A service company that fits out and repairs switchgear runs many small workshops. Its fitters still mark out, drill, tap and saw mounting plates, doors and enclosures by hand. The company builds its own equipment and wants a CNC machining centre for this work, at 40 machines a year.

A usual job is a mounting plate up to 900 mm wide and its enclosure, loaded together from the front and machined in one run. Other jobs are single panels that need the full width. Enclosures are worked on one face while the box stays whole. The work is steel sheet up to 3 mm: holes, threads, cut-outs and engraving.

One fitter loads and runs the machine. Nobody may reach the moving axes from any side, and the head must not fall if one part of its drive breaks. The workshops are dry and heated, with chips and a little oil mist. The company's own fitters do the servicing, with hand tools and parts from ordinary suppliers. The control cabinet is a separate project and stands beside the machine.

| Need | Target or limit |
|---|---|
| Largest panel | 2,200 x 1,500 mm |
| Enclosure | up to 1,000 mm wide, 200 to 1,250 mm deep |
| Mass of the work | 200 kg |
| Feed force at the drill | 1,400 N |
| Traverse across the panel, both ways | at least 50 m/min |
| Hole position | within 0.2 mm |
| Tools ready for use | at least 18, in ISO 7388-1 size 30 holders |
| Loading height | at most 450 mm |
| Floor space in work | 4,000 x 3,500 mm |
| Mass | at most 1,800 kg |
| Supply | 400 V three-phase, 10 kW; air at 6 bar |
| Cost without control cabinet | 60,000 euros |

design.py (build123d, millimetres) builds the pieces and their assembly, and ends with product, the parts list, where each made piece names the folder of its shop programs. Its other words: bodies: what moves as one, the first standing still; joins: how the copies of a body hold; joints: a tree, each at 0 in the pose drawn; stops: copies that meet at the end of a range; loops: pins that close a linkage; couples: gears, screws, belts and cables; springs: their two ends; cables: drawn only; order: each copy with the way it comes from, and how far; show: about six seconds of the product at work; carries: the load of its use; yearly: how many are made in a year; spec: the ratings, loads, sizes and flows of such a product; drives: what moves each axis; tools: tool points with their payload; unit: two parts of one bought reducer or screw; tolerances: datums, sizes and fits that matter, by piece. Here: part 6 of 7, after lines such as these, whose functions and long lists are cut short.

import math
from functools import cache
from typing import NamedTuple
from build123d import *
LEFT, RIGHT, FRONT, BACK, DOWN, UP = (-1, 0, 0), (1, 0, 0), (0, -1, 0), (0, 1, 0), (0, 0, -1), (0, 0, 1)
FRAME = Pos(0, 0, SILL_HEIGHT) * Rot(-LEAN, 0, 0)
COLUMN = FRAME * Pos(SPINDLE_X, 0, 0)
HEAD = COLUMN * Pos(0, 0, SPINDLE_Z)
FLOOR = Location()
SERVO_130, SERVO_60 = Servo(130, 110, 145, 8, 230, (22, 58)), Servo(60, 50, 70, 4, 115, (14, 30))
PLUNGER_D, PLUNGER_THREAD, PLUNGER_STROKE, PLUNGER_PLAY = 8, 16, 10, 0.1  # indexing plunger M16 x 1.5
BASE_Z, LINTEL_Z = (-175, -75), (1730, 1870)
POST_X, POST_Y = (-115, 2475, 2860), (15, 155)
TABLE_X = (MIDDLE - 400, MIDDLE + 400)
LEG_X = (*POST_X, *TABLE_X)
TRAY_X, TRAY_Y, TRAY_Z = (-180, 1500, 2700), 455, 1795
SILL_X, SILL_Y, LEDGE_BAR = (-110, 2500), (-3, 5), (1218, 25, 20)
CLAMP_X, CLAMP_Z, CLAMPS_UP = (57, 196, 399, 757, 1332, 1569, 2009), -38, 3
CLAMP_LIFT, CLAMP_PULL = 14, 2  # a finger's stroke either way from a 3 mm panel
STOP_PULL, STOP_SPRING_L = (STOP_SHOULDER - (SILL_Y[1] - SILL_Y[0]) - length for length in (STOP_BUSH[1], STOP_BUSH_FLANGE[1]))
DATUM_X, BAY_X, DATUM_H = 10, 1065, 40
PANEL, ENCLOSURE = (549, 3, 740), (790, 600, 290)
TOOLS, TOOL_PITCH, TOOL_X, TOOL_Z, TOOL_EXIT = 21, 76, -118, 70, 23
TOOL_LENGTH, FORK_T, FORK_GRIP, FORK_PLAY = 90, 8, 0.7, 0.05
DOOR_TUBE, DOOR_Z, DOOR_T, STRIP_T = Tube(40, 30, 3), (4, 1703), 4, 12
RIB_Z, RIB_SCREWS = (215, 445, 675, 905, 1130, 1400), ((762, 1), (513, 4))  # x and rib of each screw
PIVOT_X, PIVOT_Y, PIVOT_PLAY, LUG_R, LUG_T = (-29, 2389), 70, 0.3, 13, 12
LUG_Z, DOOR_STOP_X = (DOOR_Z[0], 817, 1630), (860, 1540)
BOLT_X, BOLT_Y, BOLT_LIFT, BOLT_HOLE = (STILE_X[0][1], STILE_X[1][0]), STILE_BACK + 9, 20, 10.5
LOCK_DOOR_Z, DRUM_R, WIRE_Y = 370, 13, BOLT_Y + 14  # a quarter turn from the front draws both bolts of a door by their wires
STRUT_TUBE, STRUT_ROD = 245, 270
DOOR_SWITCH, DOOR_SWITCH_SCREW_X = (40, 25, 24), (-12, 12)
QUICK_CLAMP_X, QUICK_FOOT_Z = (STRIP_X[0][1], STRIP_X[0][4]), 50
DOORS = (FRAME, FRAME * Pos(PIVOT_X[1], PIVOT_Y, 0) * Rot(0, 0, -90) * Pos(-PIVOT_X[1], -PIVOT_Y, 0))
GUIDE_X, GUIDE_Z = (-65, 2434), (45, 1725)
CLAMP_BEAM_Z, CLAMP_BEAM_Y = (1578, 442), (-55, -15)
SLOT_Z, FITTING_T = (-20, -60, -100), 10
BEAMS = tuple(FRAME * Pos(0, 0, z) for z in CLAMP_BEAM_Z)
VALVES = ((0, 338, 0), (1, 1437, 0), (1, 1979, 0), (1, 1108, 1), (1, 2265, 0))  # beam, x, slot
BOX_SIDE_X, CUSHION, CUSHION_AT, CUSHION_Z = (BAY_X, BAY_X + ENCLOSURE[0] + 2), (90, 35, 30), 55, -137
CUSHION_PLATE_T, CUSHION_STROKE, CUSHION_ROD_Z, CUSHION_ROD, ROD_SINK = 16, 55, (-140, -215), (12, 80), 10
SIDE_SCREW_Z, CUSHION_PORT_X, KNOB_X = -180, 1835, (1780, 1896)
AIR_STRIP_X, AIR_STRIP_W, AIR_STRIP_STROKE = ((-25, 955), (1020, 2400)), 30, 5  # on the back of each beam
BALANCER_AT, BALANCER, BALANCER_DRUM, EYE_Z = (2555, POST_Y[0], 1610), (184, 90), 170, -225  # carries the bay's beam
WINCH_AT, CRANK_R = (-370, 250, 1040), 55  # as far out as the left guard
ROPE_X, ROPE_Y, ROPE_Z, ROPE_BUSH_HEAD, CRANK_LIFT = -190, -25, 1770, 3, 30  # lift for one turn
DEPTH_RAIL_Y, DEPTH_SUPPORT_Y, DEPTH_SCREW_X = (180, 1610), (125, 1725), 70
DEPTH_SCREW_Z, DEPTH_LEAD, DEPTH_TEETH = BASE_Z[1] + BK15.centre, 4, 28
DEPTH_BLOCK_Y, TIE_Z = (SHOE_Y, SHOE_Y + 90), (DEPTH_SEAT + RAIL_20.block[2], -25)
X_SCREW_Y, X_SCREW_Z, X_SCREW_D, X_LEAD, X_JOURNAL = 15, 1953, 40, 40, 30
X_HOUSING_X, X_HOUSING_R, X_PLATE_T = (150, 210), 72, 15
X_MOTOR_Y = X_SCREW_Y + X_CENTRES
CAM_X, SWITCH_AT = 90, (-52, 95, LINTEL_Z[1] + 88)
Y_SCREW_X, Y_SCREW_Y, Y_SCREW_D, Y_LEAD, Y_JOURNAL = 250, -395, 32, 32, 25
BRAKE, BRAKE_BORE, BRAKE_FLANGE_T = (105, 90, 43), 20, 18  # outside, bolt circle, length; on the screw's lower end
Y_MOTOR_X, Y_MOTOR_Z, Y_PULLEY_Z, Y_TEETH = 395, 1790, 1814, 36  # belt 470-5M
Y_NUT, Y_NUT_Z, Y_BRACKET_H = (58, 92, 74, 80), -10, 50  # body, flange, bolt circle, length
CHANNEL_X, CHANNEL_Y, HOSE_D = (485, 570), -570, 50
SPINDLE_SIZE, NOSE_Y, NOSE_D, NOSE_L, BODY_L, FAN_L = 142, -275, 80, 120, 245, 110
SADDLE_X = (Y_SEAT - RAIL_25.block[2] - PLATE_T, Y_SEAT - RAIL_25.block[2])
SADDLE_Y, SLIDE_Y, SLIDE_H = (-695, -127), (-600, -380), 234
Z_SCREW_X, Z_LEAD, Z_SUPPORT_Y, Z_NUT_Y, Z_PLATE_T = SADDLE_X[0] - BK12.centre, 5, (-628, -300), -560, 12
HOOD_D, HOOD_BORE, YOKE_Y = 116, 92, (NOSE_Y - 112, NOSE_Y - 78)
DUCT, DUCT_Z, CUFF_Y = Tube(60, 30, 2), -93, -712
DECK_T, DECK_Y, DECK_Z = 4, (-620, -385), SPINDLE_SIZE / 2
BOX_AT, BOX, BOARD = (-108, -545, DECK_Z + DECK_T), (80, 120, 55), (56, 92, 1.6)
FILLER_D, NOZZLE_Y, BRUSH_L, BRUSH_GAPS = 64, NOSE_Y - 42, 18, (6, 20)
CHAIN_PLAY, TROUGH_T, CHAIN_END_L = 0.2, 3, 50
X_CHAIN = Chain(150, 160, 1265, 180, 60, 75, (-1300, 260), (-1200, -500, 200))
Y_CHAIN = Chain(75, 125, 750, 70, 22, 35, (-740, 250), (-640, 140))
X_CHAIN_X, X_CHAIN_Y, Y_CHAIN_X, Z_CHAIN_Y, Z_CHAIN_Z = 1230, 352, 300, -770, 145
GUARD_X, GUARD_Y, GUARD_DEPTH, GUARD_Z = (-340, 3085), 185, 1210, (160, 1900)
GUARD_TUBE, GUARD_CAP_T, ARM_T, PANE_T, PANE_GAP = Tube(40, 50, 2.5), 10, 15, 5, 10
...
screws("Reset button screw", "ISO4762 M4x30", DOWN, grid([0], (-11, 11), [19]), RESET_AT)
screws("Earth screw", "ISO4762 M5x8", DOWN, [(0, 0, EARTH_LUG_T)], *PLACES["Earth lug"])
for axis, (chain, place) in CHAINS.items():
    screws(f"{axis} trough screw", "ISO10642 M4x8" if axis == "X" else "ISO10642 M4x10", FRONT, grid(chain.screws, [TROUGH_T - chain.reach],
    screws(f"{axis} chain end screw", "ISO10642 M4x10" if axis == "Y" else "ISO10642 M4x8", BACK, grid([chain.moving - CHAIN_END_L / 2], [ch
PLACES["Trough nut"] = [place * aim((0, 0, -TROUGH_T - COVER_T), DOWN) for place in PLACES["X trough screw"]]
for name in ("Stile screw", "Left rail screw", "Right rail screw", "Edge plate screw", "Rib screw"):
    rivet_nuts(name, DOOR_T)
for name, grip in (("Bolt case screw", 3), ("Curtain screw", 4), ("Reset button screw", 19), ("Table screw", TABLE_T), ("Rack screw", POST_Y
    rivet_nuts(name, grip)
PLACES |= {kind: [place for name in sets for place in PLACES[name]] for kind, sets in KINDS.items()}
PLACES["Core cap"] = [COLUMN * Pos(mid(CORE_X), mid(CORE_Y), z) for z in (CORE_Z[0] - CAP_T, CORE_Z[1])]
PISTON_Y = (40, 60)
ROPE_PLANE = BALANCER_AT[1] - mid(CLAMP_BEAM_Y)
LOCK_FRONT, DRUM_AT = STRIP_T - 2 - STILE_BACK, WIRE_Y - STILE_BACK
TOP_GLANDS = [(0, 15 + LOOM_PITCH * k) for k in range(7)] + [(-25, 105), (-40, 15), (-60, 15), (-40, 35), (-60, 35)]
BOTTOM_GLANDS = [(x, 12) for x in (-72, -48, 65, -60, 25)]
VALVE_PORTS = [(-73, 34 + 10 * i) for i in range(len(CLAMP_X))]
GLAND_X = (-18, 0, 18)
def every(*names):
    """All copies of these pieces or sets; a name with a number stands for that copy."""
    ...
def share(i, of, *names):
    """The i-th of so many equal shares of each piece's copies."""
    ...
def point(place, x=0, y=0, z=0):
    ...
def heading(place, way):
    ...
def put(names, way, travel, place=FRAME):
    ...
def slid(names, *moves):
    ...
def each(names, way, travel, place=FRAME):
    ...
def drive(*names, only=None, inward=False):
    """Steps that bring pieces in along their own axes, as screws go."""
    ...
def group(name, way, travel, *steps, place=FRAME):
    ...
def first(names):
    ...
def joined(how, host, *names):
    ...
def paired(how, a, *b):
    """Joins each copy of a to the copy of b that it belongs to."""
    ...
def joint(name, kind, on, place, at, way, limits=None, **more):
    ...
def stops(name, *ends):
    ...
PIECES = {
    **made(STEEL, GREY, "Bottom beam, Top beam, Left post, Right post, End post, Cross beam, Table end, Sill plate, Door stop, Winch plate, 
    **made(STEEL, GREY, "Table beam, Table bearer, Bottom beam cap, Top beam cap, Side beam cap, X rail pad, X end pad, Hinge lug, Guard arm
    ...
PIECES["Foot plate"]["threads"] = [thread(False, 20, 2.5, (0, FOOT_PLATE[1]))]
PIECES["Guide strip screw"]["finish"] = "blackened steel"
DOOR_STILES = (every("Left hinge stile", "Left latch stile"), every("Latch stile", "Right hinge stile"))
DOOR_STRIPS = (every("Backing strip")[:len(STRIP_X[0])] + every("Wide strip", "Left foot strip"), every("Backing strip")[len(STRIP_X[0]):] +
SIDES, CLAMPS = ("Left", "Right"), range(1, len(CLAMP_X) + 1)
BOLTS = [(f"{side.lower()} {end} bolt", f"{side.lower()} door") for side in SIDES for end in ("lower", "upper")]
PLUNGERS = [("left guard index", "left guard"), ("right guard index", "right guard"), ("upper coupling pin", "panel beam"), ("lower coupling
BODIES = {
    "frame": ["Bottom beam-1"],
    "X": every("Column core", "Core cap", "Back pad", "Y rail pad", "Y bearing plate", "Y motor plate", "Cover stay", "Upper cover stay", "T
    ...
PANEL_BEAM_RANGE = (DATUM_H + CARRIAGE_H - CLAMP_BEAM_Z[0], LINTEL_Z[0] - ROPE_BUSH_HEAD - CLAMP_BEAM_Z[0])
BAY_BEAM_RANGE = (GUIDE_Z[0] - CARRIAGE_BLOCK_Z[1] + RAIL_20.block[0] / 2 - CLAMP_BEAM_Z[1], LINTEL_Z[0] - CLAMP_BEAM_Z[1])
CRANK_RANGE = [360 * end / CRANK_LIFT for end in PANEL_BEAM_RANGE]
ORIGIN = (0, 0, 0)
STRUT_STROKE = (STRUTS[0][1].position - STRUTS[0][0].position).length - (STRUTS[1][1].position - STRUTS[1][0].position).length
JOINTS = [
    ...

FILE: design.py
    *[j for i, p in zip(CLAMPS[:CLAMPS_UP], PLACES["Swing cylinder piston"]) for j in (
        joint(f"clamp {i}", "slide", "frame", p, (0, mid(PISTON_Y), 0), BACK, (-CLAMP_LIFT, CLAMP_PULL)),
        joint(f"swing {i}", "hinge", f"clamp {i}", p, (0, mid(PISTON_Y), 0), BACK, (0, 90), after={f"clamp {i}": -CLAMP_LIFT}))],
    *[j for i, p in zip(CLAMPS[CLAMPS_UP:], PLACES["Swing cylinder piston"][CLAMPS_UP:]) for j in (
        joint(f"clamp {i}", "slide", "frame", p, (0, mid(PISTON_Y), 0), BACK, (0, CLAMP_LIFT + CLAMP_PULL), after={f"swing {i}": -90}),
        joint(f"swing {i}", "hinge", f"clamp {i}", p, (0, mid(PISTON_Y), 0), BACK, (-90, 0)))],
    *[joint(f"stop {i + 1}", "turn-slide", "frame", p, (0, 4, 0), BACK, range={"slide": [-STOP_PULL, 0], "turn": [0, 90]}, after={f"stop {i + 1}.slide": -STOP_PULL}) for i, p in enumerate(PLACES["Swing stop"])],
    # two bolts keep a door shut, and its gas spring, past centre, keeps it open; both beams go right up, off the guide strip, before the left door opens
    joint("left door", "hinge", "frame", FRAME, (PIVOT_X[0], PIVOT_Y, LUG_Z[1]), UP, (0, 90), after={"left lock": 90, "depth": DEPTH_RANGE[1], "crank": CRANK_RANGE[1], "bay beam": BAY_BEAM_RANGE[1]},
          holds_by=["Door bolt-1", "Middle table sheet-1"]),
    joint("right door", "hinge", "frame", FRAME, (PIVOT_X[1], PIVOT_Y, LUG_Z[1]), UP, (0, 90), after={"right lock": 90, "depth": DEPTH_RANGE[1], "left cushion": -CUSHION_STROKE, "right cushion": -CUSHION_STROKE},
          holds_by=["Right strut rod-1", "Right strut tube-1"]),
    *[j for i, side in enumerate(("left", "right")) for j in (
        joint(f"{side} lock", "hinge", f"{side} door", PLACES["Door lock case"][i], ORIGIN, UP, (0, 90), holds_by=[f"Door lock drum-{i + 1}", f"Door lock case-{i + 1}"]),
        joint(f"{side} strut tube", "hinge", "frame", STRUTS[i][0], ORIGIN, UP),
        joint(f"{side} strut rod", "slide", f"{side} strut tube", STRUTS[i][0], (STRUT_TUBE - 5, 0, 0), RIGHT, ((-STRUT_STROKE, 0), (0, STRUT_STROKE))[i]))],
    *[joint(name, "slide", door, PLACES["Door bolt"][i], (0, 0, 50), UP, (0, BOLT_LIFT), holds_by=[f"Door bolt-{i + 1}", f"Door bolt case-{i + 1}"]) for i, (name, door) in enumerate(BOLTS)],
    # a guard that leaves its stop turns its light curtains away from the other's, which stops the machine
    *[joint(f"{side.lower()} guard", "hinge", "frame", GUARDS[i], (0, 0, mid(GUARD_Z)), (DOWN, UP)[i], (0, 90), after={f"{side.lower()} guard index": -PLUNGER_STROKE}, holds_by=[f"Plunger pin-{i + 1}", f"Guard arm-{2 * i + 1}"]) for i, side in enumerate(SIDES)],
    *[joint(name, "slide", on, PLACES["Plunger case"][i], (0, 0, -5), UP, (0, PLUNGER_STROKE) if on == "panel beam" else (-PLUNGER_STROKE, 0), holds_by=[f"Plunger pin-{i + 1}", f"Plunger case-{i + 1}"]) for i, (name, on) in enumerate(PLUNGERS)],
    joint("panel beam", "slide", "frame", CARRIAGES[0], (0, 0, -130), UP, PANEL_BEAM_RANGE, holds_by=["Lock screw-1", "Guide rail-1"]),
    joint("bay beam", "slide", "frame", CARRIAGES[1], (0, 0, -130), UP, BAY_BEAM_RANGE, holds_by=["Lock lever-1", "Guide rail-2"]),
    joint("balancer", "hinge", "frame", BALANCER_CASE, (0, 0, ROPE_PLANE), UP),
    *[joint(f"{side.lower()} cushion", "slide", "bay beam", PLACES["Reach block"][i], (0, 23, mid(CUSHION_ROD_Z)), BACK, (-CUSHION_STROKE, 0), holds_by=[f"Rod plunger-{i + 1}", f"Cushion rod-{2 * i + 2}"]) for i, side in enumerate(SIDES)],
    *[joint(f"{beam} strip", "slide", f"{beam} beam", AIR_STRIPS[i], (span(AIR_STRIP_X[i]) / 2, 5, 0), BACK, (0, AIR_STRIP_STROKE), holds_by="load") for i, beam in enumerate(("panel", "bay"))],
    joint("crank", "hinge", "frame", WINCH, (0, 0, -20), UP, CRANK_RANGE, holds_by=["Winch worm-1", "Winch case-1"]),
    *[joint(f"quick clamp {i + 1}", "turn-slide", "left door", p, (0, 0, QUICK_FOOT_Z), FRONT, range={"slide": [0, 1900], "turn": [0, 90]}, after={f"quick clamp {i + 1}.turn": 90}, loose=True) for i, p in enumerate(PLACES["Quick clamp"])],
    joint("panel", "slide", "frame", FRAME, (DATUM_X + PANEL[0] / 2, 0, 0), FRONT, (0, 1700), loose=True, after={f"quick clamp {i}.{move}": at for i in (1, 2) for move, at in (("turn", 90), ("slide", 1900))} | {f"{part} {i}": at for i in CLAMPS[:CLAMPS_UP] for part, at in (("clamp", -CLAMP_LIFT), ("swing", 90))}),
    joint("enclosure", "slide", "frame", FRAME, (BAY_X + ENCLOSURE[0] / 2, 0, 0), FRONT, (0, 1700), loose=True),
]

STOPS = [
    *stops("X", (X_RANGE[0], "X ball nut-1", "X screw buffer-1"), (X_RANGE[1], "X ball nut-1", "X screw buffer-2")),
    *stops("Y", (Y_RANGE[0], "Y striker-1", "Y damper-1"), (Y_RANGE[1], "Y striker-1", "Y damper-2")),
    *stops("Z", (Z_RANGE[0], "Z runner block-1", "Z buffer-1"), (Z_RANGE[1], "Z runner block-2", "Z buffer-2")),
    *stops("depth", (DEPTH_RANGE[0], "Depth runner block-1", "Depth buffer-1"), (DEPTH_RANGE[1], "Depth runner block-2", "Depth buffer-2")),
    *[s for i in (1, 2) for s in stops(f"stop {i}.turn", (0, f"Swing stop-{i}", "Bottom beam-1"), (90, f"Swing stop-{i}", "Bottom beam-1"))],
    *[s for i in (1, 2) for s in stops(f"stop {i}.slide", (-STOP_PULL, f"Stop bush-{i}", "Sill plate-1"), (0, f"Swing stop-{i}", "Sill plate-1"))],
    *[s for i, side in enumerate(SIDES, 1) for s in stops(f"{side.lower()} cushion", (-CUSHION_STROKE, f"{side} cushion plate-1", f"Reach block-{i}"), (0, f"Cushion rod-{2 * i}", f"Reach block-{i}"))],
    *stops("left door", (0, "Left door plate-1", "Door stop-1"), (90, "Left door rail-2", "Door buffer-1")),
    *stops("right door", (0, "Right door rail-2", "Door buffer-2"), (90, "Right door plate-1", "Door stop-2")),
    *[s for i, (name, _) in enumerate(BOLTS, 1) for s in stops(name, (0, f"Door bolt-{i}", f"Door bolt case-{i}"), (BOLT_LIFT, f"Door bolt-{i}", f"Door bolt case-{i}"))],
    *[s for i, side in enumerate(SIDES, 1) for s in stops(f"{side.lower()} guard", (0, f"Guard bottom rail-{i}", f"Outrigger flange-{i}"), (90, f"Guard hinge cap-{2 * i - 1}", f"Guard stop pin-{2 * i - 1}"))],
    *stops("panel beam", (PANEL_BEAM_RANGE[0], "Left carriage-1", "Datum block-1"), (PANEL_BEAM_RANGE[1], "Left carriage-1", "Rope bush-2")),
    *stops("bay beam", (BAY_BEAM_RANGE[0], "Guide runner block-4", "Guide buffer-1"), (BAY_BEAM_RANGE[1], "Bay beam-1", "Top beam-1")),
]

# Frames, doors and guards are MAG welded; the seams of the sheet covers and the duct are TIG welded and ground flush
JOINS = [
    *joined("weld", "Bottom beam-1", "Side beam", "Middle side beam", "Leg stub", "Left post", "Right post", "End post", "Infill sheet", "Table beam", "Table bearer", "Bottom beam cap", *share(0, 2, "X rail pad", "X end pad"), "Sill plate"),
    *joined("weld", "Top beam-1", "Left post", "Right post", "End post", "Top beam cap", *share(1, 2, "X rail pad", "X end pad"), "Support pad", "Door stop"),
    *joined("weld", "Side beam-1", "Leg-1", "Toe plate-1", "Side beam cap-1", "Foot plate-6", "Left brace", "Cross beam", "Guard arm-1", "Outrigger-1"),
    *joined("weld", "Middle side beam-1", "Leg-2", "Toe plate-2", "Side beam cap-2", "Right brace", "Cross beam"),
    *joined("weld", "Side beam-2", "Leg-3", "Toe plate-3", "Side beam cap-3", "Foot plate-7", "End brace", "Guard arm-3", "Outrigger-2"),
    *joined("weld", "Leg stub-1", "Leg-4", "Ledge-1"), *joined("weld", "Leg stub-2", "Leg-5", "Ledge-2"),
    *[[f"Foot plate-{i}", f"Leg-{i}", "weld"] for i in range(1, len(LEG_X) + 1)], *paired("weld", "Outrigger flange", "Outrigger"),
    *joined("weld", "Cross beam-1", "Table beam"), *joined("weld", "Table end-1", "Table beam", "Table bearer", "Foot plate-8", "Foot plate-9", "Belt guard"), *paired("weld", "Depth rail pad", "Table beam"),
    *joined("weld", "Left post-1", "Left brace", *share(0, 2, "Hinge lug"), "Guard arm-2", "Winch plate"),
    *joined("weld", "Right post-1", "Right brace", "Infill sheet", *share(1, 2, "Hinge lug")), *joined("weld", "End post-1", "End brace", "Infill sheet", "Guard arm-4"),
    *paired("weld", "Strut lug", "Left brace", "Left door rib-1", "Right brace", "Right door rib-1"),
    *joined("weld", "Fascia-1", "Fascia end", "Fascia lip"), *joined("weld", "Fascia lip-1", "Fascia end"),
    *[j for i, side in enumerate(SIDES) for rail in every(f"{side} door rail", f"{side} door rib") for j in joined("weld", rail, *DOOR_STILES[i])],
    *paired("weld", "Door lug", *[host for side in SIDES for host in (f"{side} door rail-2", f"{side} hinge stile", f"{side} hinge stile")]),
    *[j for i, side in enumerate(SIDES) for j in joined("glue", f"{side} door plate-1", *DOOR_STRIPS[i])],  # elastic adhesive, whose thickness is not drawn
    *[j for side in SIDES for j in joined("glue", f"{side} door plate-1", f"{side} door rib")],  # structural adhesive, whose thickness is not drawn
    *paired("glue", "Rail tape", "X rail"), ["Hood brush-1", "Suction hood-1", "snap"],
    *[j for rail in ("Guard top rail", "Guard bottom rail") for post in ("Guard rear post", "Guard front post") for j in paired("weld", rail, post)],
    *paired("weld", "Guard hinge cap", "Guard rear post"), *paired("weld", "Guard post cap", "Guard front post"),
    *joined("weld", "Column core-1", "Core cap", "Back pad", "Y rail pad", "Y bearing plate", "Y motor plate", "Cover stay", "Trough bracket", "Y stop block"), *joined("weld", "Y motor plate-1", "Upper cover stay"),
    *joined("weld", "Column cover-1", "Left cheek", "Right cheek", "Hose channel"), *joined("weld", "Column cap-1", "Left cheek", "Right cheek"),
    *joined("weld", "Head cover-1", "Head cover top", "Head cover bottom"), *joined("weld", "Suction duct-1", "Duct cap", "Duct spigot", "Duct sleeve"),
    *paired("press", "Hinge pin", "Hinge lug"), *paired("press", "Guard stop pin", "Guard arm"),
    *paired("press", "Column dowel", "Back pad"), *paired("press", "Column dowel", "Lower carriage plate", "Upper carriage plate"),
    *joined("press", "X nut housing-1", "Housing dowel"), *joined("press", "Upper carriage plate-1", "Housing dowel"), *joined("press", "Spindle slide-1", "Spindle dowel"),
    *joined("press", "X ball nut-1", "X bearing inner ring"), *joined("press", "Y ball screw-1", "Y bearing ring", "Brake rotor"), *joined("press", "Z ball screw-1", "Z bearing ring"),
    *paired("press", "Depth bearing ring", "Depth lead screw"),
    *joined("clamp", "Coupling-1", "Z ball screw", "Z motor rotor"), *joined("clamp", "Coupling-2", "Depth lead screw-1", "Depth motor rotor"),
    ["Working tool-1", "Spindle shaft-1", "clamp"], *paired("snap", "Tool holder", "Tool fork"),
    *paired("clamp", "Pane clamp", "Guard pane"), ["Depth pad-1", "Depth bar-1", "glue"], ["Hose cuff-1", "Duct spigot-1", "press"], *joined("press", "X ball screw-1", "X screw buffer"),
    ["Oiler cap-1", "Oiler-1", "press"],
    *paired("crimp", "Stile rivet nut", *DOOR_STILES[0], *DOOR_STILES[1]), *paired("crimp", "Bolt case rivet nut", "Left latch stile", "Latch stile"), *paired("crimp", "Edge plate rivet nut", "Right hinge stile"),
    *paired("crimp", "Rib rivet nut", *[f"Left door rib-{rib + 1}" for _, rib in RIB_SCREWS]),
    *[j for side in SIDES for j in paired("crimp", f"{side} rail rivet nut", f"{side} door rail-1")], *paired("crimp", "Tag rivet nut", "Left door rail-1", "Right door rail-1"),
    *paired("crimp", "Curtain rivet nut", *[f"Guard {part}-{i}" for i in (1, 2) for part in ("front post", "bottom rail")]), *paired("crimp", "Reset button rivet nut", "Guard front post-1"),
    *paired("crimp", "Table rivet nut", "Table bearer"), *paired("crimp", "Rack rivet nut", "Left post"), *paired("press", "Trough nut", "Chain tray"),
]


def door_steps(i, side):
    """A door is lowered on to its pins, and gets its upper bolt once it hangs."""
    door, lower, upper = DOORS[i], (2 * i, 4), (2 * i + 1, 4)
    steps = [first(f"{side} door rail-2"), put(DOOR_STILES[i], UP, 30, door), put(f"{side} door rail-1", UP, 30, door), put(f"{side} door rib", BACK, 40, door), put([*share(i, 2, "Door lug"), f"Strut lug-{2 * i + 2}"], BACK, 30, door),
             *drive("Stile rivet nut", "Bolt case rivet nut", "Tag rivet nut", only=(i, 2)), *drive(f"{side} rail rivet nut", ("Rib rivet nut", "Edge plate rivet nut")[i]),
             put(f"{side} door plate", FRONT, 30, door), *drive("Stile screw", only=(i, 2)), *drive(f"{side} rail screw", *["Rib screw"] * (1 - i)), put(DOOR_STRIPS[i], FRONT, 30, door),
             put(share(i, 2, "Door lock case", "Door lock drum"), BACK, 90, door), *drive("Lock case screw", only=(i, 2)),
             put(share(*lower, "Door bolt case", "Door bolt"), BACK, 30, door), *drive("Bolt case screw", only=lower), *[put("Edge plate", RIGHT, 30, door), *drive("Edge plate screw")] * i]
    return [{"group": f"{side} door", "steps": steps}, slid([f"@{side} door"], (UP, 18), ((RIGHT, LEFT)[i], 27), (BACK, 250), (UP, 2000)),
            slid(share(*upper, "Door bolt case", "Door bolt"), (DOWN, 14), ((BACK, RIGHT)[i], 60)), *drive("Bolt case screw", only=upper),
            put(f"{side} strut tube, {side} strut rod", UP, 30), *drive("Strut pin", only=(i, 2))]


def guard_steps(i, side):
    def mine(*names):
        return share(i, 2, *names)
    outward, inward = (LEFT, RIGHT)[i], (RIGHT, LEFT)[i]
    caps, brackets = mine("Guard hinge cap", "Guard post cap"), mine("Curtain bracket")
    return [*group(f"{side} guard", outward, 150, first(mine("Guard rear post")), put(mine("Guard top rail", "Guard bottom rail"), FRONT, 30, FLOOR), put(mine("Guard front post"), FRONT, 30, FLOOR), put(caps[::2], DOWN, 30, FLOOR), put(caps[1::2], UP, 30, FLOOR),
                   *drive("Grommet", "Curtain rivet nut", only=(i, 2)), *drive("Reset button rivet nut") * (1 - i),
                   *group(f"{side} pane", outward, 60, first(mine("Guard pane")), *drive("Pane clamp", only=(i, 2), inward=True), place=FLOOR), *drive("Pane clamp screw", only=(i, 2)),
                   *group(f"{side} upright curtain", inward, 60, first(mine("Upright light curtain")), put(brackets[:1], DOWN, 30, FLOOR), put(brackets[1:2], UP, 30, FLOOR), place=FLOOR),
                   *group(f"{side} lying curtain", DOWN, 60, first(mine("Lying light curtain")), put(brackets[2:3], FRONT, 30, FLOOR), put(brackets[3:], BACK, 30, FLOOR), place=FLOOR),
                   *drive("Curtain screw", "Bracket set screw", only=(i, 2)), *[put("Reset button", FRONT, 30, FLOOR), *drive("Reset button screw")] * (1 - i), place=FLOOR)]


def beam_steps(i, name, screw, *fittings):
    """A beam is laid on its runner blocks, and pushed inward until its hook lies behind the guide strip's head."""
    outward, inward = (LEFT, RIGHT)[i], (RIGHT, LEFT)[i]
    nuts = [copy for copy in BODIES[name.lower()] if " nut" in copy]
    strip = name.replace("beam", "strip")
    steps = [first(name), put(nuts, inward, 1450), put(f"{SIDES[i]} carriage", outward, 30), *drive(screw), put(f"{strip} case, {strip} pad", BACK, 30), *drive("Air strip screw", only=(i, 2)), *fittings,
             put(share(i, 2, "Beam hook"), BACK, 30), *drive("Hook screw", only=(i, 2)),
             put([copy for copy in BODIES[name.lower()] if "Hand valve" in copy], FRONT, 30), put([copy for copy in BODIES[name.lower()] if "Valve screw" in copy], FRONT, 30)]
    return [{"group": name, "steps": steps}, slid([f"@{name}"], (outward, 4), (FRONT, 200)), *drive(f"{SIDES[i]} block screw"), put(("Lock screw", "Lock lever")[i], FRONT, 60)]


def depth_steps(i):
    def mine(*names):
        return share(i, 2, *names)
    units, rings = mine("Depth bearing unit"), mine("Depth bearing ring")
    return [*group(f"depth drive {i + 1}", UP, 250, first(mine("Depth shoe")), put(mine("Depth upright"), UP, 30), *drive("Upright screw", only=(i, 2)), put(mine("Depth lead screw", "Depth nut"), FRONT, 1100), *drive("Depth nut screw", only=(i, 2)),
                   put([units[0], rings[0]], FRONT, 45), put([units[1], rings[1]], BACK, 70), put(mine("Depth lock nut"), FRONT, 20), put(mine("Depth pulley"), BACK, 40), put(mine("Depth pulley set screw"), LEFT, 30))]


def chain_steps(axis, *moves):
    return [slid(f"{axis} chain trough", *moves), slid(f"{axis} chain end", moves[-1]), *[step | {"travel": 40} for step in drive(f"{axis} trough screw", f"{axis} chain end screw")], first(f"{axis} energy chain") | {"in_place": "threaded"}]


def wound(name):
    # an endless belt goes on together with its second pulley, and is then tensioned
    return {"put": every(name), "in_place": "wound"}


ORDER = [
    # the frame is welded, coated and set on its feet
    first("Bottom beam"), put("Side beam, Middle side beam, Leg stub", DOWN, 100), put("Cross beam", DOWN, 100), put("Toe plate, Ledge", FRONT, 150), put("Leg", DOWN, 30), put("Side beam cap", BACK, 30),
    put("Table beam", UP, 120), put("Table end", BACK, 30), put("Foot plate", DOWN, 30), put("Table bearer, Depth rail pad, Belt guard", UP, 100), put("Left post, Right post, End post", UP, 100), put("Infill sheet", BACK, 30), put("Top beam", UP, 100), put("Support pad", UP, 30), put("Left brace, Right brace, End brace", (0, 0.7, 0.7), 100),
    put("Bottom beam cap-1, Top beam cap-1, Guard arm-1, Guard arm-2, Outrigger-1", LEFT, 30), put("Bottom beam cap-2, Top beam cap-2, Guard arm-3, Guard arm-4, Outrigger-2", RIGHT, 30), put("Outrigger flange-1", LEFT, 30), put("Outrigger flange-2", RIGHT, 30),
    put("X rail pad, X end pad, Sill plate, Door stop", FRONT, 100), put(share(0, 2, "Hinge lug"), RIGHT, 30), put(share(1, 2, "Hinge lug"), LEFT, 30), put("Winch plate", BACK, 30), put("Strut lug-1", RIGHT, 30), put("Strut lug-3", LEFT, 30),
    *group("feet", DOWN, 90, first("Foot stem, Foot pad"), put("Foot nut", UP, 90)), put("Hinge pin", UP, 26), *drive("Rope bush", inward=True), *drive("Table rivet nut", "Rack rivet nut"),
    # the sill
    put("Swing cylinder, Swing cylinder piston, Swing cylinder rod", BACK, 34), *drive("Swing cylinder screw"), put("Clamp finger", FRONT, 30), *drive("Finger screw"), put("Ledge bar", BACK, 12), *drive("Ledge screw"),
    put("Swing stop", FRONT, 30), put("Stop spring", BACK, 20), put("Stop bush", BACK, 20), put("Stop shoulder screw", BACK, 40), put("Datum block", FRONT, 30), *drive("Datum screw"), put("Bay stop", UP, 30), *drive("Bay stop screw"),
    # the depth drive and the table
    put("Depth rail", UP, 100), *drive("Depth rail screw"), *[slid(every("Depth runner block")[i::2], (BACK, DEPTH_RAIL_Y[1] + 45 - y), (UP, 100)) for i, y in enumerate(DEPTH_BLOCK_Y)], *drive("Depth buffer"), put("Depth tie", UP, 30), *drive("Tie screw"), *depth_steps(0), *depth_steps(1), *drive("Depth block screw", "Depth bearing screw"), wound("Depth belt"),
    slid("Idler stud, Idler roller", (FRONT, 22), (UP, 60)), *drive("Idler nut"),
    put("Coupling-2", BACK, 40), put("Depth motor plate", BACK, 30), *drive("Depth plate screw"), put("Depth motor case, Depth motor rotor", BACK, 40), *drive("Depth motor screw"), *drive("Coupling screw", only=(1, 2)),
    put("Table sheet, Middle table sheet", UP, 200), *drive("Table screw"),
    *group("depth bar", UP, 100, first("Depth bar"), put("Depth bar nut", RIGHT, 1200), put("Depth pad", FRONT, 30)), *drive("Depth bar screw"),
    # doors, clamping beams and the rack
    put("Door buffer-1", RIGHT, 30), put("Door buffer-2", LEFT, 30), *door_steps(0, "Left"), *door_steps(1, "Right"), put("Door switch", BACK, 150), *drive("Door switch screw"),
    *[put(f"Door switch tag-{i}", BACK, 30, door) for i, door in enumerate(DOORS, 1)], *drive("Tag screw"),
    *group("guides", FRONT, 100, first("Guide rail"), put("Guide runner block-1, Guide runner block-2", UP, 400), put("Guide runner block-3, Guide runner block-4", DOWN, 400)),
    # each guide rail is screwed down on its free half, and its blocks are then pushed over to that half
    *drive("Guide rail screw", only=(0, 4)), *drive("Guide rail screw", only=(3, 4)),
    *[drive("Guide rail screw", only=(i + 1, 4))[0] | {"aside": {copy: heading(FRAME, (0, 0, way * span(GUIDE_Z) / 2)) for copy in share(i, 2, "Guide runner block")}} for i, way in enumerate((-1, 1))], *drive("Guide buffer"),
    # the guide strip is lined up with the guide rails on the hung door, and its threads are drilled through it
    put("Guide strip", FRONT, 30), *drive("Guide strip screw"),
    *beam_steps(0, "Panel beam", "Left beam screw", put("Coupling plate, Beam stop", FRONT, 30), *drive("Panel beam screw", "Anchor screw"), put("Plunger case-3, Plunger pin-3, Plunger case-4, Plunger pin-4", FRONT, 15)), *drive("Rebate screw"),
    *beam_steps(1, "Bay beam", "Right beam screw", put("Beam end plate, Beam shoe, Side stop, Clamp slide", FRONT, 80), *drive("Bay beam screw", "Slide knob"), put("Eye bolt", RIGHT, 15),
                slid("Shoe block", (BACK, 60)), put("Reach block", BACK, 60), *drive("Reach screw"),
                *[step for i, side in enumerate(SIDES) for step in group(f"{side} cushion", BACK, 30, first(f"{side} cushion plate"), put(share(i, 2, "Air cushion"), FRONT, 30), *drive("Cushion screw", only=(i, 2)), *[put("Side screw", RIGHT, 40)] * i)],
                put("Cushion rod", FRONT, 110), *drive("Rod plunger")),
    put("Balancer case, Balancer drum", FRONT, 100), *drive("Balancer screw"),
    put("Rack block", FRONT, 30), put("Rack bar", FRONT, 30), *drive("Rack screw"), put("Tool fork", FRONT, 30), *drive("Fork screw"),
    put("Winch case, Winch worm", BACK, 30), *drive("Winch screw"), *group("crank", UP, 30, first("Crank arm"), put("Crank grip", UP, 30), *drive("Grip screw")), *drive("Crank screw"),
    put("Connector box", BACK, 30), *drive("Connector box screw"), put("Supply socket", DOWN, 30), *drive("Socket screw"), put("Emergency stop button", BACK, 45), put("Earth lug-1", BACK, 30), *drive("Earth screw", only=(0, 2)),
    # the X axis
    put("X rail", FRONT, 100), *drive("X rail screw"), put("Rail tape", FRONT, 30), put("Reference cam", FRONT, 30), *drive("Cam screw"), *group("tray", BACK, 30, first("Chain tray"), *drive("Trough nut")), put("Cable tray", BACK, 30), *drive("Tray screw"),
    put("X runner block", RIGHT, 660), *drive("X buffer"), put("Upper carriage plate, Lower carriage plate", FRONT, 30), *drive("X block screw"),
    # the screw is lowered with its nut and both its supports, on slings
    *group("X drive", UP, 250, first("X nut housing"), put("X bearing shim", LEFT, 45), put("X bearing outer ring-2, X bearing inner ring-2", LEFT, 45), put("X bearing outer ring-1, X bearing inner ring-1", LEFT, 25), put("X motor plate", LEFT, 30), *drive("X motor plate screw"),
           put("X ball screw, X ball nut", RIGHT, 2750), *each("X spacer, X nut pulley, X pulley lock nut", LEFT, 2700), put("X motor case, X motor rotor", RIGHT, 70), *drive("X motor screw", "X motor nut"), put("X motor pulley", LEFT, 40), put("X pulley set screw", UP, 30),
           wound("X belt"), put("Switch flag", LEFT, 30), put("X screw buffer-1", LEFT, 180), *each("X screw buffer-2, X buffer tube, X screw support-2", RIGHT, 330), put("X screw support-1", LEFT, 80), *drive("X screw lock nut", "X set screw"), put("Chain arm", BACK, 30), *drive("Chain arm screw")),
    *drive("X housing screw", "X support screw"), put("Housing dowel", FRONT, 40),
    put("Switch bracket", UP, 30), *drive("Switch bracket screw"), put("Limit switch", BACK, 50), put("Switch nut", BACK, 20),
    # the column is built on a bench, hung on a bar through its core, and brought to the carriage plates from the front
    *group("column", FRONT, 100,
           first("Column core"), put("Core cap-1", DOWN, 30), put("Core cap-2", UP, 30), put("Back pad", BACK, 30), put("Y rail pad, Y stop block", LEFT, 30), put("Y bearing plate, Y motor plate, Cover stay", FRONT, 30), put("Upper cover stay", FRONT, 30), put("Trough bracket", RIGHT, 30),
           put("Earth lug-2", RIGHT, 30), *drive("Earth screw", only=(1, 2)), put("Y rail", LEFT, 30), *drive("Y rail screw"), put("Y runner block", UP, 480), *drive("Y damper", "Damper screw"),
           *group("Y drive", FRONT, 200, first("Y ball screw, Y ball nut"), put("Y nut bracket", UP, 450), *drive("Y nut screw")),
           put("Y bearing unit-1, Y bearing ring-1", DOWN, 105), put("Y bearing unit-2, Y bearing ring-2", UP, 110), *drive("Y bearing screw"), put("Y lock nut-2", UP, 70), put("Y lock nut-1", DOWN, 50),
           put("Brake flange", DOWN, 50), *drive("Brake flange screw"), put("Brake case, Brake rotor", DOWN, 30), *drive("Brake screw"),
           put("Y motor case, Y motor rotor", DOWN, 70), put("Y motor screw", DOWN, 260), *drive("Y motor nut"), put("Y pulley", UP, 40), put("Y pulley set screw-1", LEFT, 30), put("Y pulley set screw-2", RIGHT, 30), wound("Y belt")),
    *drive("Column screw"), put("Column dowel", FRONT, 30),
    *chain_steps("X", (UP, 40), (BACK, 220)), *chain_steps("Y", (FRONT, 160)),
    # the head
    *group("saddle", LEFT, 100, first("Saddle"), put("Y striker", RIGHT, 30), *drive("Striker screw")), *drive("Y block screw", "Y bracket screw"), put("Z riser", LEFT, 30), *drive("Riser screw"), put("Z rail", LEFT, 30), *drive("Z rail screw"), put("Z runner block", FRONT, 240), *drive("Z buffer"),
    *group("Z drive", LEFT, 100, first("Z ball screw, Z ball nut"), put("Z nut bracket", BACK, 290), *drive("Z nut screw"), put("Z bearing unit-1, Z bearing ring-1", FRONT, 60), put("Z bearing unit-2, Z bearing ring-2", BACK, 30), put("Z lock nut", FRONT, 35), put("Coupling-1", FRONT, 25)),
    *drive("Z bearing screw"), put("Z motor plate", FRONT, 30), *drive("Z motor plate screw"), put("Z motor case, Z motor rotor", FRONT, 40), *drive("Z motor screw"), *drive("Coupling screw", only=(0, 2)),
    put("Spindle slide", LEFT, 60), *drive("Z block screw", "Z bracket screw"), put("Spindle case, Spindle shaft", LEFT, 100), *drive("Spindle screw", "Clamp sensor"), put("Spindle dowel", LEFT, 30), put("Spindle fan", FRONT, 30), *drive("Fan screw"),
    put("Hood cylinder, Hood piston", LEFT, 60), *drive("Cylinder screw"),
    *group("deck", UP, 100, first("Head deck"), put("Oiler", UP, 30), *drive("Oiler screw"), put("Oiler cap", UP, 20), put("Junction box", UP, 30), *drive("Junction box screw"), put("Distribution board", UP, 50), *drive("Board screw"),
           put("Junction lid", UP, 30), *drive("Lid screw"), put("Head valve", RIGHT, 30), *drive("Head valve screw")), *drive("Deck screw"),
    *chain_steps("Z", (UP, 60)),
    *group("hood", BACK, 130, first("Hood yoke"), put("Suction hood", BACK, 30), *drive("Hood screw", "Oil nozzle"), put("Hood brush", BACK, 30)), *drive("Yoke screw"),
    *group("duct", DOWN, 60, first("Suction duct"), *drive("Duct cap"), put("Duct spigot, Duct sleeve", DOWN, 40)), *drive("Duct screw"), put("Working tool", BACK, 80),
    # covers, guards, tools and the work
    *group("fascia", UP, 260, first("Fascia"), put("Fascia lip", DOWN, 30), put("Fascia end-1", LEFT, 30), put("Fascia end-2", RIGHT, 30)), *drive("Fascia screw"),
    *group("casing", FRONT, 400, first("Column cover"), put("Left cheek, Right cheek", UP, 30), put("Column cap", UP, 30), put("Hose channel", RIGHT, 30)), *drive("Column cover screw"),
    *group("head cover", FRONT, 750, first("Head cover"), put("Head cover top", UP, 30), put("Head cover bottom", DOWN, 30)), *drive("Top cover screw", "Bottom cover screw", "Filler plug"), put("Hose cuff", DOWN, 30),
    *guard_steps(0, "Left"), *guard_steps(1, "Right"), *each("Guard shim, Thrust washer", BACK, 50, FLOOR), *drive("Guard wave washer", "Guard shoulder screw", "Guard stop pin"), put("Plunger case-1, Plunger pin-1, Plunger case-2, Plunger pin-2", UP, 25, FLOOR),
    slid("Tool holder", (RIGHT, TOOL_EXIT), (FRONT, 200)), put("Mounting plate", UP, 60),
    *[put([copy], FRONT, 60) | {"turn": {"at": point(place, z=QUICK_FOOT_Z), "axis": heading(place, FRONT), "angle": 90}} for copy, place in zip(every("Quick clamp"), PLACES["Quick clamp"])], put("Enclosure", FRONT, 700),
]


def run(body, place, radius, *corners):
    """A cable's points along straight runs, with a bend of one radius at each corner."""
    spots = [Vector(c) for c in corners]
    ways = [(b - a).normalized() for a, b in zip(spots, spots[1:])]
    marks = [(spots[0], ways[0])]
    for corner, a, b in zip(spots[1:], ways, ways[1:]):
        back = radius * math.tan(math.radians(a.get_angle(b) / 2))
        marks += [(corner - a * back, a), (corner + b * back, b)]
    return [via(body, place, spot, way) for spot, way in marks + [(spots[-1], ways[-1])]]


def via(body, place, spot, way):
    return [body, point(place, *spot), heading(place, tuple(Vector(way).normalized()))]


def coil(bodies, place, start, end, turns, radius=14):
    """A spiral air line; its first half goes with one body and its second with the other."""
    axis, lead = aim(start, Vector(end) - Vector(start)), (Vector(end) - Vector(start)).length / turns
    return [via(bodies[2 * i // (4 * turns + 1)], place * axis * Rot(0, 0, 90 * i), (radius, 0, lead * i / 4), (0, 2 * math.pi * radius, lead)) for i in range(4 * turns + 1)]


def in_chain(axis, on, across):
    chain, place = CHAINS[axis]
    r, bend = chain.radius, f"{axis} chain"
    return [via(on, place, (chain.trough[1] + 10, -r, across), LEFT), via(bend, place, (0, -r, across), LEFT), via(bend, place, (-r, 0, across), BACK), via(bend, place, (0, r, across), RIGHT), via(axis, place, (chain.moving, r, across), RIGHT)]


def from_box(gland, side, radius, *corners):
    x, y, z = Vector(CONNECTOR_BOX_AT) + Vector(*gland, side * (CONNECTOR_BOX[2] / 2 + 15))
    return run("frame", FRAME, radius, (x, y, z), (x, y, corners[0]), *corners[1:])


def to_column(k):
    """The k-th cable of the loom, from the connector box along the tray and through the X chain."""
    y, z = POST_Y[1] + TOP_GLANDS[k][1], TRAY_Z + 8 + 12 * (k == EARTH)
    return from_box(TOP_GLANDS[k], 1, 45, z, (2200, y, z)) + in_chain("X", "frame", 77 - LOOM_PITCH * k + 5 * (k == EARTH))


def down_column(k, end):
    """Over the X motor, under the fascia, over the core, and down beside the Y motor."""
    x, y, lane = 340 + 14 * k, X_CHAIN_Y - 77 + LOOM_PITCH * k, -445 + LOOM_PITCH * k
    return to_column(k) + run("X", COLUMN, 43, (305, y, 2038), (x, y, 2038), (x, -70, 2038), (x, -70, 1897), (x, -200, 1897)) + run("X", COLUMN, 45, (484, lane, 1810), (484, lane, end))


def y_chain_lane(k):
    return Y_SCREW_Y + 12 * (k - 4)


def to_saddle(k, *corners):
    """Through the Y chain, and over at once: so low, the cable stays under the screw's upper bearing plate when the head is right up."""
    y = y_chain_lane(k)
    return down_column(k, 1150) + in_chain("Y", "X", Y_SCREW_Y - y) + run("Y", HEAD, LOOM_R, (LOOM_X, y, LOOM_Z - LOOM_R), (LOOM_X, y, LOOM_Z), *corners)[2:]


def to_deck(k):
    """Round the back of the screw, up beside the saddle, and through its window into the Z chain."""
    y, z = -355 + 8.5 * (k - 3), Z_CHAIN_Z + 9.5 * (k - 4.5)
    slant, (inside, outside) = LOOM_X - 0.9 * (y - y_chain_lane(k)), LOOM_WINDOW_X
    return to_saddle(k, (slant, y, LOOM_Z), (outside, y, LOOM_Z), (outside, y, z), (inside, y, z), (inside, -420, z)) + in_chain("Z", "Y", z - Z_CHAIN_Z)


def to_z_motor():
    """Round the front of the screw, and along the saddle's back."""
    x, end = SADDLE_X[1] + 14, SADDLE_Y[0] - Z_PLATE_T - SERVO_60.length - 20
    return to_saddle(2, (Y_SCREW_X, -436, LOOM_Z), (x, -420, LOOM_Z), (x, -560, LOOM_Z), (x, -760, 0), (x, end - LOOM_R, 0), (Z_SCREW_X, end - LOOM_R, 0), (Z_SCREW_X, end, 0))[:-1]


def over_deck(k, x, end, z):
    """Back over the junction box, and down into a socket that faces the front."""
    top = Z_CHAIN_Z + 5 + 12 * (k - 3) / 2
    return to_deck(k) + [via("Z", HEAD, ((x - 20) / 2, -515, top), LEFT)] + run("Z", HEAD, min(45, (top - z) / 2 - 1), (x, -570, top), (x, end - 70, top), (x, end - 70, z), (x, end, z))


def beam_tube(beam, start, end, z):
    """From one valve to the next, tucked into the beam's slot."""
    y, body = CLAMP_BEAM_Y[0], ("panel beam", "bay beam")[beam]
    return [via(body, BEAMS[beam], spot, RIGHT) for spot in ((start, y - 12, z[0]), (start + 60, y + 7, z[0]), (end - 130, y + 7, z[0]), (end - 80, y - 6, z[0]), (end, y - 12, z[1]))]


def curtain_leads(i):
    guard, body, side = GUARDS[i], f"{SIDES[i].lower()} guard", (1, -1)[i]
    x, low = side * (GUARD_TUBE.w / 2 + CURTAIN_OFF), GUARD_Z[0] + GUARD_CAP_T - CURTAIN_OFF
    loop = [via(body, guard, (x, -GUARD_DEPTH, CURTAIN_Z[0] - 12), DOWN), via(body, guard, (side * 85, 30 - GUARD_DEPTH, 250), DOWN)]
    rail = run(body, guard, 15, (side * 50, GROMMET_Y[0], GROMMET_Z), (0, GROMMET_Y[0], GROMMET_Z), (0, GROMMET_Y[1], GROMMET_Z), (side * 45, GROMMET_Y[1], GROMMET_Z))
    lying = run(body, guard, 15, (0, LYING_CURTAIN_Y[1] + 12, low), (0, -230, low), (side * 45, -200, low), (side * 45, GROMMET_Y[1] - 30, GROMMET_Z - 10))
    return loop + rail, lying


def bolt_wire(i, bolt, door):
    """From its nipple in the lock's drum, which winds it up as the key turns, to a bolt."""
    drum = PLACES["Door lock case"][i // 2] * Rot(0, 0, 180 * (i % 2))
    return [*[via(body, drum * Rot(0, 0, wrap), (-DRUM_R, 0, DRUM_AT), BACK) for body, wrap in ((door.replace("door", "lock"), 10), (door, 0))], via(bolt, PLACES["Door bolt"][i], (0, WIRE_Y - BOLT_Y, 48), DOWN)]


def back_to_front(through):
    return [[body, spot, [-v for v in way]] for body, spot, way in through[::-1]]


def cable(d, finish, through):
    return {"d": d, "finish": finish if "hose" in finish else f"{finish} plastic", "through": through}


LANE_Y, UNDER_Z, COIL_Y, EARTH = POST_Y[1] + 12, BASE_Z[0] - 8, -72, 7
BLUE, GREEN_YELLOW = "#2a5fd0 plastic air hose", "#9bbf2a"

VALVE_X, SENSOR_Z = [x for _, x, _ in VALVES], CLAMP_Z + 10
X_CHAIN_TOP = TRAY_Z + X_CHAIN.reach + X_CHAIN.radius
LOOM_R, LOOM_WINDOW_X = 29, (129, 188)  # the head's cables are tied down, and don't flex in these bends
LOOM_X, LOOM_Z = Y_CHAIN_X + Y_CHAIN.reach - Y_CHAIN.radius, Y_NUT_Z + (Y_BRACKET_H + CHAIN_END_L) / 2 + LOOM_R
PLUG_Y, PLUG_Z, LEAD_Z = (-8, 7, 22), 15, (27.3, 30, 32.7)  # the board's rows of plugs, and their leads above each other
CURTAIN_FEEDS = (from_box(BOTTOM_GLANDS[1], -1, 30, -150, (2330, LANE_Y, -150), (2200, LANE_Y + 10, UNDER_Z), (100, LANE_Y + 10, UNDER_Z), (0, LANE_Y, -165), (-230, LANE_Y, -165), (-230, 70, -165)),
                 from_box(BOTTOM_GLANDS[2], -1, 15, -130, (2975, LANE_Y, -165), (2975, 70, -165)))
HOSE = ([via("hood", HEAD, (0, CUFF_Y, -268), DOWN)]
        + [via("Y chain", COLUMN, spot, way) for spot, way in (((60, -650, 560), (0.55, 0.15, -1)), ((290, -620, 411), RIGHT), ((500, -525, 530), (0.6, 0, 1)))]
        + [via("X", COLUMN, spot, way) for spot, way in (((535, -522, 1000), UP), ((535, -522, 1790), UP), ((533, -400, 2020), (0, 1, 1)), ((533, -130, 2148), BACK), ((520, 230, 2125), (-0.2, 1, -0.2)))]
        + back_to_front(in_chain("X", "frame", -56)) + [via("frame", FRAME, (TRAY_X[2], X_CHAIN_Y + 56, TRAY_Z + HOSE_D / 2 + 1), RIGHT), via("frame", FRAME * Pos(*CONNECTOR_BOX_AT), (*PIPE_AT, CONNECTOR_BOX[2] / 2), DOWN)])

# The console's cabinet (left out) holds the drivers, and plugs into the connector box. Its rails:
#   400 V three-phase, through the main switch, 32 A fuses, a filter and two safety contactors, to the 560 V link of the drivers
#   24 V, 10 A, from a switched supply, each branch with its own fuse: brake, valves, sensors, fan and light curtains
#   air, 6 to 8 bar, 300 l/min, at the G1/2 inlet, and 1.2 bar behind the regulator of the air cushions and strips
#   protective earth in every motor cable, and 6 mm2 from the connector box to the frame and to the column
# X motor: servo driver 6 A, 18 A peak; one hybrid cable 4 x 1.5 mm2 with the encoder's pair, through the X chain
# Y motor: servo driver 6 A, 18 A peak, and a 24 V 3 A brake output for the motor's brake and the screw's; hybrid cable 4 x 1.5 mm2 with brake and encoder pairs.
#   If the belt fails, the motor's torque drops, and the driver's torque monitor sets both brakes; it tests each of them at every start
# Z motor and depth motor: servo drivers 3 A, 9 A peak; hybrid cables 4 x 0.75 mm2 with the encoder's pair
# Spindle: inverter 12 A, 18 A peak; a chain cable 4 x 1.5 mm2 and one with the encoder and thermistor pairs, through all three chains, at 7.9 diameters or more
# Head: one 24 V cable 8 x 0.34 mm2, 2 A, to the distribution board, which feeds the fan, the three valves (drawbar, hood, oiler) and the sensors
# Swing clamps: the valve terminal in the connector box; their sensors: one 24 V bus lead from cylinder to cylinder; air cushions and strips: the hand valves on the beams
# Limit switch: a 24 V input, on while the column's flag stands at the tool rack
# Light curtains, door switches, reset and emergency stop buttons: two channels of the safety module, which brakes the axes, drops the contactors and sets the Y brakes.
#   The lying curtain's front 150 mm always count; its rear zone, which the suction hose dips into, must be clear for a start and is then left out.
#   The depth bar moves only while its button on the console is held, and not toward a door that is shut
# The absolute encoders give each axis a soft limit 5 mm short of its buffers
# The controller holds the spindle to 3 kW and each servo to its rated power, so that the supply of 10 kW is enough
CABLES = [
    cable(12, "orange", to_column(0) + run("X", COLUMN, 38, (300, 275, X_CHAIN_TOP), (480, 275, X_CHAIN_TOP), (480, 275, 2040), (480, X_MOTOR_Y, X_SCREW_Z), (X_HOUSING_X[0] + SERVO_130.length + 20, X_MOTOR_Y, X_SCREW_Z))),
    cable(12, "orange", down_column(1, 1520) + [via("X", COLUMN, (440, -411, 1470), (-1, 0.35, 0)), via("X", Y_MOTOR, (0, 0, -SERVO_130.length - 20), UP)]),
    cable(9, "orange", to_z_motor()),
    cable(9.5, "orange", over_deck(3, -108, -600, 26)),
    cable(6, "green", over_deck(4, -86, -600, 12)),
    cable(5, "grey", run("X", COLUMN, 20, (425, -425, Y_MOTOR_Z - SERVO_130.length), (425, -425, 1440), (488, -458, 1380), (488, -458, -165), (Y_SCREW_X + BRAKE[0] / 2, Y_SCREW_Y, -165))),
    cable(7, "grey", over_deck(5, BOX_AT[0] + GLAND_X[0], BOX_AT[1] - BOX[1] / 2, BOX_AT[2] + 30) + [via("Z", JUNCTION, (-13, -38, 23), (0.3, 1, -0.5))]),
    cable(8, BLUE, to_deck(6) + [via("Z", HEAD_VALVE, (15, -10, 14), DOWN)]),
    *[cable(2.5, "grey", run("Z", JUNCTION, 8, (19, y, PLUG_Z), (19, y, z), (19, -100, z), (88, -100, z), (88, 30, z))) for y, z in zip(PLUG_Y, LEAD_Z)],
    *[cable(2.5, "grey", run("Z", JUNCTION, 8, (-18, y, PLUG_Z), (-18, y, z), (-18, 76, z), (x, 76, z), (x, *ends[0][1:]), *ends))
      for y, z, x, ends in zip(PLUG_Y[::-1], LEAD_Z, (-48, -51, -54), ([(-26, 63, -30)], [(-26, 63, -48)], [(22, 110, -70), (22, 110, -88)]))],
    cable(3, "black", run("Z", JUNCTION, 10, (0, 39, PLUG_Z), (0, 39, 30), (0, -85, 30), (58, -145, 16), (58, -145, -28))),
    # from the head's valves to both ends of the hood's cylinder, to the drawbar and to the oiler; then the oil mist to its nozzle
    cable(4, BLUE, run("Z", HEAD, 13, (-20, -418, 100), (-20, -372, 100), (-112, -372, 100), (-112, -372, 55), (-86, -412, 30), (-86, -412, -13))),
    cable(4, BLUE, run("Z", HEAD, 13, (-12, -418, 100), (-12, -364, 100), (-122, -364, 100), (-122, -364, 40), (-122, -450, -43), (-122, -590, -43), (-86, -590, -43), (-86, -559, -43))),
    cable(4, BLUE, run("Z", HEAD, 13, (-19, -515, 105), (-19, -545, 105), (-19, -545, DECK_Z))),
    cable(4, BLUE, run("Z", HEAD, 13, (-26, -418, 111), (-26, -356, 111), (-98, -356, 111), (-98, -356, 82), (-98, -388, 82))),
    cable(4, "red plastic oil hose", [via("Z", HEAD, (-133, -388, 82), BACK), via("Z", HEAD, (-140, -345, 82), BACK)] + coil(("Z", "hood"), HEAD, (-142, -335, 65), (-125, -322, -5), 7, 10)
          + [via("hood", HEAD, (x, NOZZLE_Y, 0), RIGHT) for x in (-95, -HOOD_D / 2 - 12)]),
    cable(5, GREEN_YELLOW, from_box(BOTTOM_GLANDS[4], -1, 15, 1090, (POST_X[2] + 25, POST_Y[1] + 3, 1060), (POST_X[2] + 25, POST_Y[1] + 3, 1030))),

    cable(5, GREEN_YELLOW, down_column(EARTH, 1760) + [via("X", PLACES["Earth lug"][1], (x, 0, 3), LEFT) for x in (50, 20)]),
    cable(HOSE_D, "black rubber hose", HOSE),
    cable(9, "orange", from_box(BOTTOM_GLANDS[0], -1, 30, -165, (2330, LANE_Y, -165), (2200, LANE_Y, UNDER_Z), (1000, LANE_Y, UNDER_Z), (875, 400, -165), (875, 1550, -165), (875, 1660, UNDER_Z), (875, 2090, UNDER_Z), (TABLE_X[0] + DEPTH_SCREW_X, 2090, DEPTH_SCREW_Z), (TABLE_X[0] + DEPTH_SCREW_X, 2020, DEPTH_SCREW_Z))),
    *[cable(4, BLUE, from_box(port, -1, 15, z, (2350, LANE_Y, z), (2350, 96, z), (x + 60, 96, z)) + [via("frame", FRAME, (x, SILL_Y[0] + 80, CLAMP_Z), FRONT)]) for x, port, z in zip(CLAMP_X, VALVE_PORTS, range(-72, 0, 4))],
    cable(3, "grey", from_box(BOTTOM_GLANDS[3], -1, 10, SENSOR_Z, (2350, LANE_Y, SENSOR_Z), (2350, 90, SENSOR_Z), (CLAMP_X[-1] + 10, 90, SENSOR_Z), (CLAMP_X[-1] + 10, SILL_Y[0] + 80, SENSOR_Z))),
    *[cable(3, "grey", run("frame", FRAME, 10, *[(x, y, SENSOR_Z) for x, y in ((b - 10, SILL_Y[0] + 80), (b - 10, 90), (a + 10, 90), (a + 10, SILL_Y[0] + 80))])) for a, b in zip(CLAMP_X, CLAMP_X[1:])],
    cable(5, "grey", from_box(TOP_GLANDS[8], 1, 20, 1825, (SWITCH_AT[0], 185, 1825), (SWITCH_AT[0], 185, SWITCH_AT[2]), (SWITCH_AT[0], 145, SWITCH_AT[2]))),
    *[cable(5, "grey", feed + back_to_front(curtain_leads(i)[0])) for i, feed in enumerate(CURTAIN_FEEDS)],
    *[cable(5, "grey", feed[-1:] + back_to_front(curtain_leads(i)[1])) for i, feed in enumerate(CURTAIN_FEEDS)],
    # the reset button plugs into the upper end of the left light curtain
    cable(4, "grey", run("left guard", PLACES["Guard front post"][0], 13, (52, 0, CURTAIN_Z[1] + 12), (52, 0, 1620), (12, -37, 1680), (12, -37, 1807))),
    *[cable(5, "grey", from_box(TOP_GLANDS[10], 1, 16, z, (2600, LANE_Y, z), (x, LANE_Y, z), (x, LANE_Y, 1724), (x, STRIP_T + DOOR_SWITCH[1], 1724))) for x, z in zip(DOOR_STOP_X, (1770, 1762))],
    cable(4, BLUE, from_box(TOP_GLANDS[9], 1, 15, 1722, (2555, LANE_Y, 1722), (2555, COIL_Y, 1722), (2375, COIL_Y, 1722), (2375, COIL_Y, 1300))
          + coil(("frame", "bay beam"), FRAME, (2375, COIL_Y, 1270), (2340, COIL_Y, 470), 24) + [via("bay beam", BEAMS[1], (VALVE_X[4] + 37, -67, SLOT_Z[0]), LEFT)]),
    # the panel beam's air comes down the left post, and up a spiral line behind the rack
    cable(4, BLUE, from_box(TOP_GLANDS[11], 1, 15, 1748, (2600, LANE_Y - 6, 1748), (-197, LANE_Y - 6, 1748), (-197, LANE_Y - 6, 1150), (-197, 0, 1150), (-143, 0, 1150), (-143, 0, 1175)) + coil(("frame", "panel beam"), FRAME, (-143, 0, 1190), (-143, 0, 1420), 24, 10)
          + run("panel beam", BEAMS[0], 12, (-143, -9, -148), (-143, -9, -126), (15, -9, -126), (15, -62, -126), (15, -62, SLOT_Z[0]), (40, -62, SLOT_Z[0])) + beam_tube(0, 55, VALVE_X[0] - 37, (SLOT_Z[0], SLOT_Z[0]))),
    cable(4, BLUE, run("panel beam", BEAMS[0], 12, (VALVE_X[0], -71, -41), (VALVE_X[0], -71, -70), (VALVE_X[0], -59, -95), (VALVE_X[0], -59, -130), (VALVE_X[0], -10, -130), (VALVE_X[0], -10, -115))),
    cable(4, BLUE, run("bay beam", BEAMS[1], 12, (VALVE_X[3], -71, -81), (VALVE_X[3], -73, -100), (1240, -73, -100), (1240, -73, -129), (1240, -10, -129), (1240, -10, -115))),
    *[cable(4, BLUE, beam_tube(1, VALVE_X[a] + 37, VALVE_X[b] - 37, (SLOT_Z[VALVES[a][2]], SLOT_Z[0]))) for a, b in ((3, 1), (1, 2), (2, 4))],
    cable(4, BLUE, [via("bay beam", BEAMS[1], (VALVE_X[1], -71, -41), DOWN)] + coil(("bay beam", "left cushion"), BEAMS[1], (VALVE_X[1] - 15, -80, -115), (1200, -72, -138), 18, 10)
          + [via("left cushion", PLACES["Air cushion"][0], (CUSHION[0] / 2, 10, 0), LEFT)]),
    cable(4, BLUE, [via("bay beam", BEAMS[1], (VALVE_X[2], -71, -41), DOWN)] + coil(("bay beam",) * 2, BEAMS[1], (VALVE_X[2] - 15, -80, -115), (CUSHION_PORT_X + 30, -104, -136), 8, 10)
          + [via(body, BEAMS[1], (CUSHION_PORT_X, y, CUSHION_Z + 3), BACK) for body, y in (("bay beam", FACE - 8), ("right cushion", 0))]),
    cable(3, "grey", [via("balancer", BALANCER_CASE, (-BALANCER_DRUM / 2, 0, ROPE_PLANE), FRONT), via("frame", BALANCER_CASE, (-BALANCER_DRUM / 2, -50, ROPE_PLANE), FRONT), via("bay beam", EYE_AT, (8, 0, 14), LEFT)]),
    *[cable(1.5, "grey", bolt_wire(i, bolt, door)) for i, (bolt, door) in enumerate(BOLTS)],
    # the winch's 3 mm rope runs in a Bowden sheath as far as the stop under the top beam; both are drawn as one
    cable(6, "black", [via("crank", WINCH, (0, 0, -80), RIGHT)] + run("frame", FRAME, 30, (WINCH_AT[0] + 50, WINCH_AT[1], WINCH_AT[2] - 80), (ROPE_X, WINCH_AT[1], WINCH_AT[2] - 80), (ROPE_X, WINCH_AT[1], ROPE_Z), (ROPE_X, 100, ROPE_Z), (GUIDE_X[0], ROPE_Y, ROPE_Z), (GUIDE_X[0], ROPE_Y, LINTEL_Z[0]))
          + [via("panel beam", CARRIAGES[0], (0, ROPE_Y, 0), DOWN)]),
]
TOUCH = SILL_Y[0] - 1 - NOSE_Y - TOOL_LENGTH

product = {
    "name": "CNC enclosure machining centre (gantry robot)",
    "yearly": 40,
    "pieces": PIECES,
    "bodies": BODIES,
    "joins": JOINS,
    "joints": JOINTS,
    "stops": STOPS,
    "loops": [{"between": [f"{side.lower()} strut rod", f"{side.lower()} door"], "at": point(rod), "axis": heading(rod, UP)} for side, (_, rod) in zip(SIDES, STRUTS)],
    "springs": [{"copy": f"Stop spring-{i}", "from": ["frame", point(p)], "to": [f"stop {i}", point(p, z=STOP_SPRING_L)]} for i, p in enumerate(PLACES["Stop spring"], 1)],
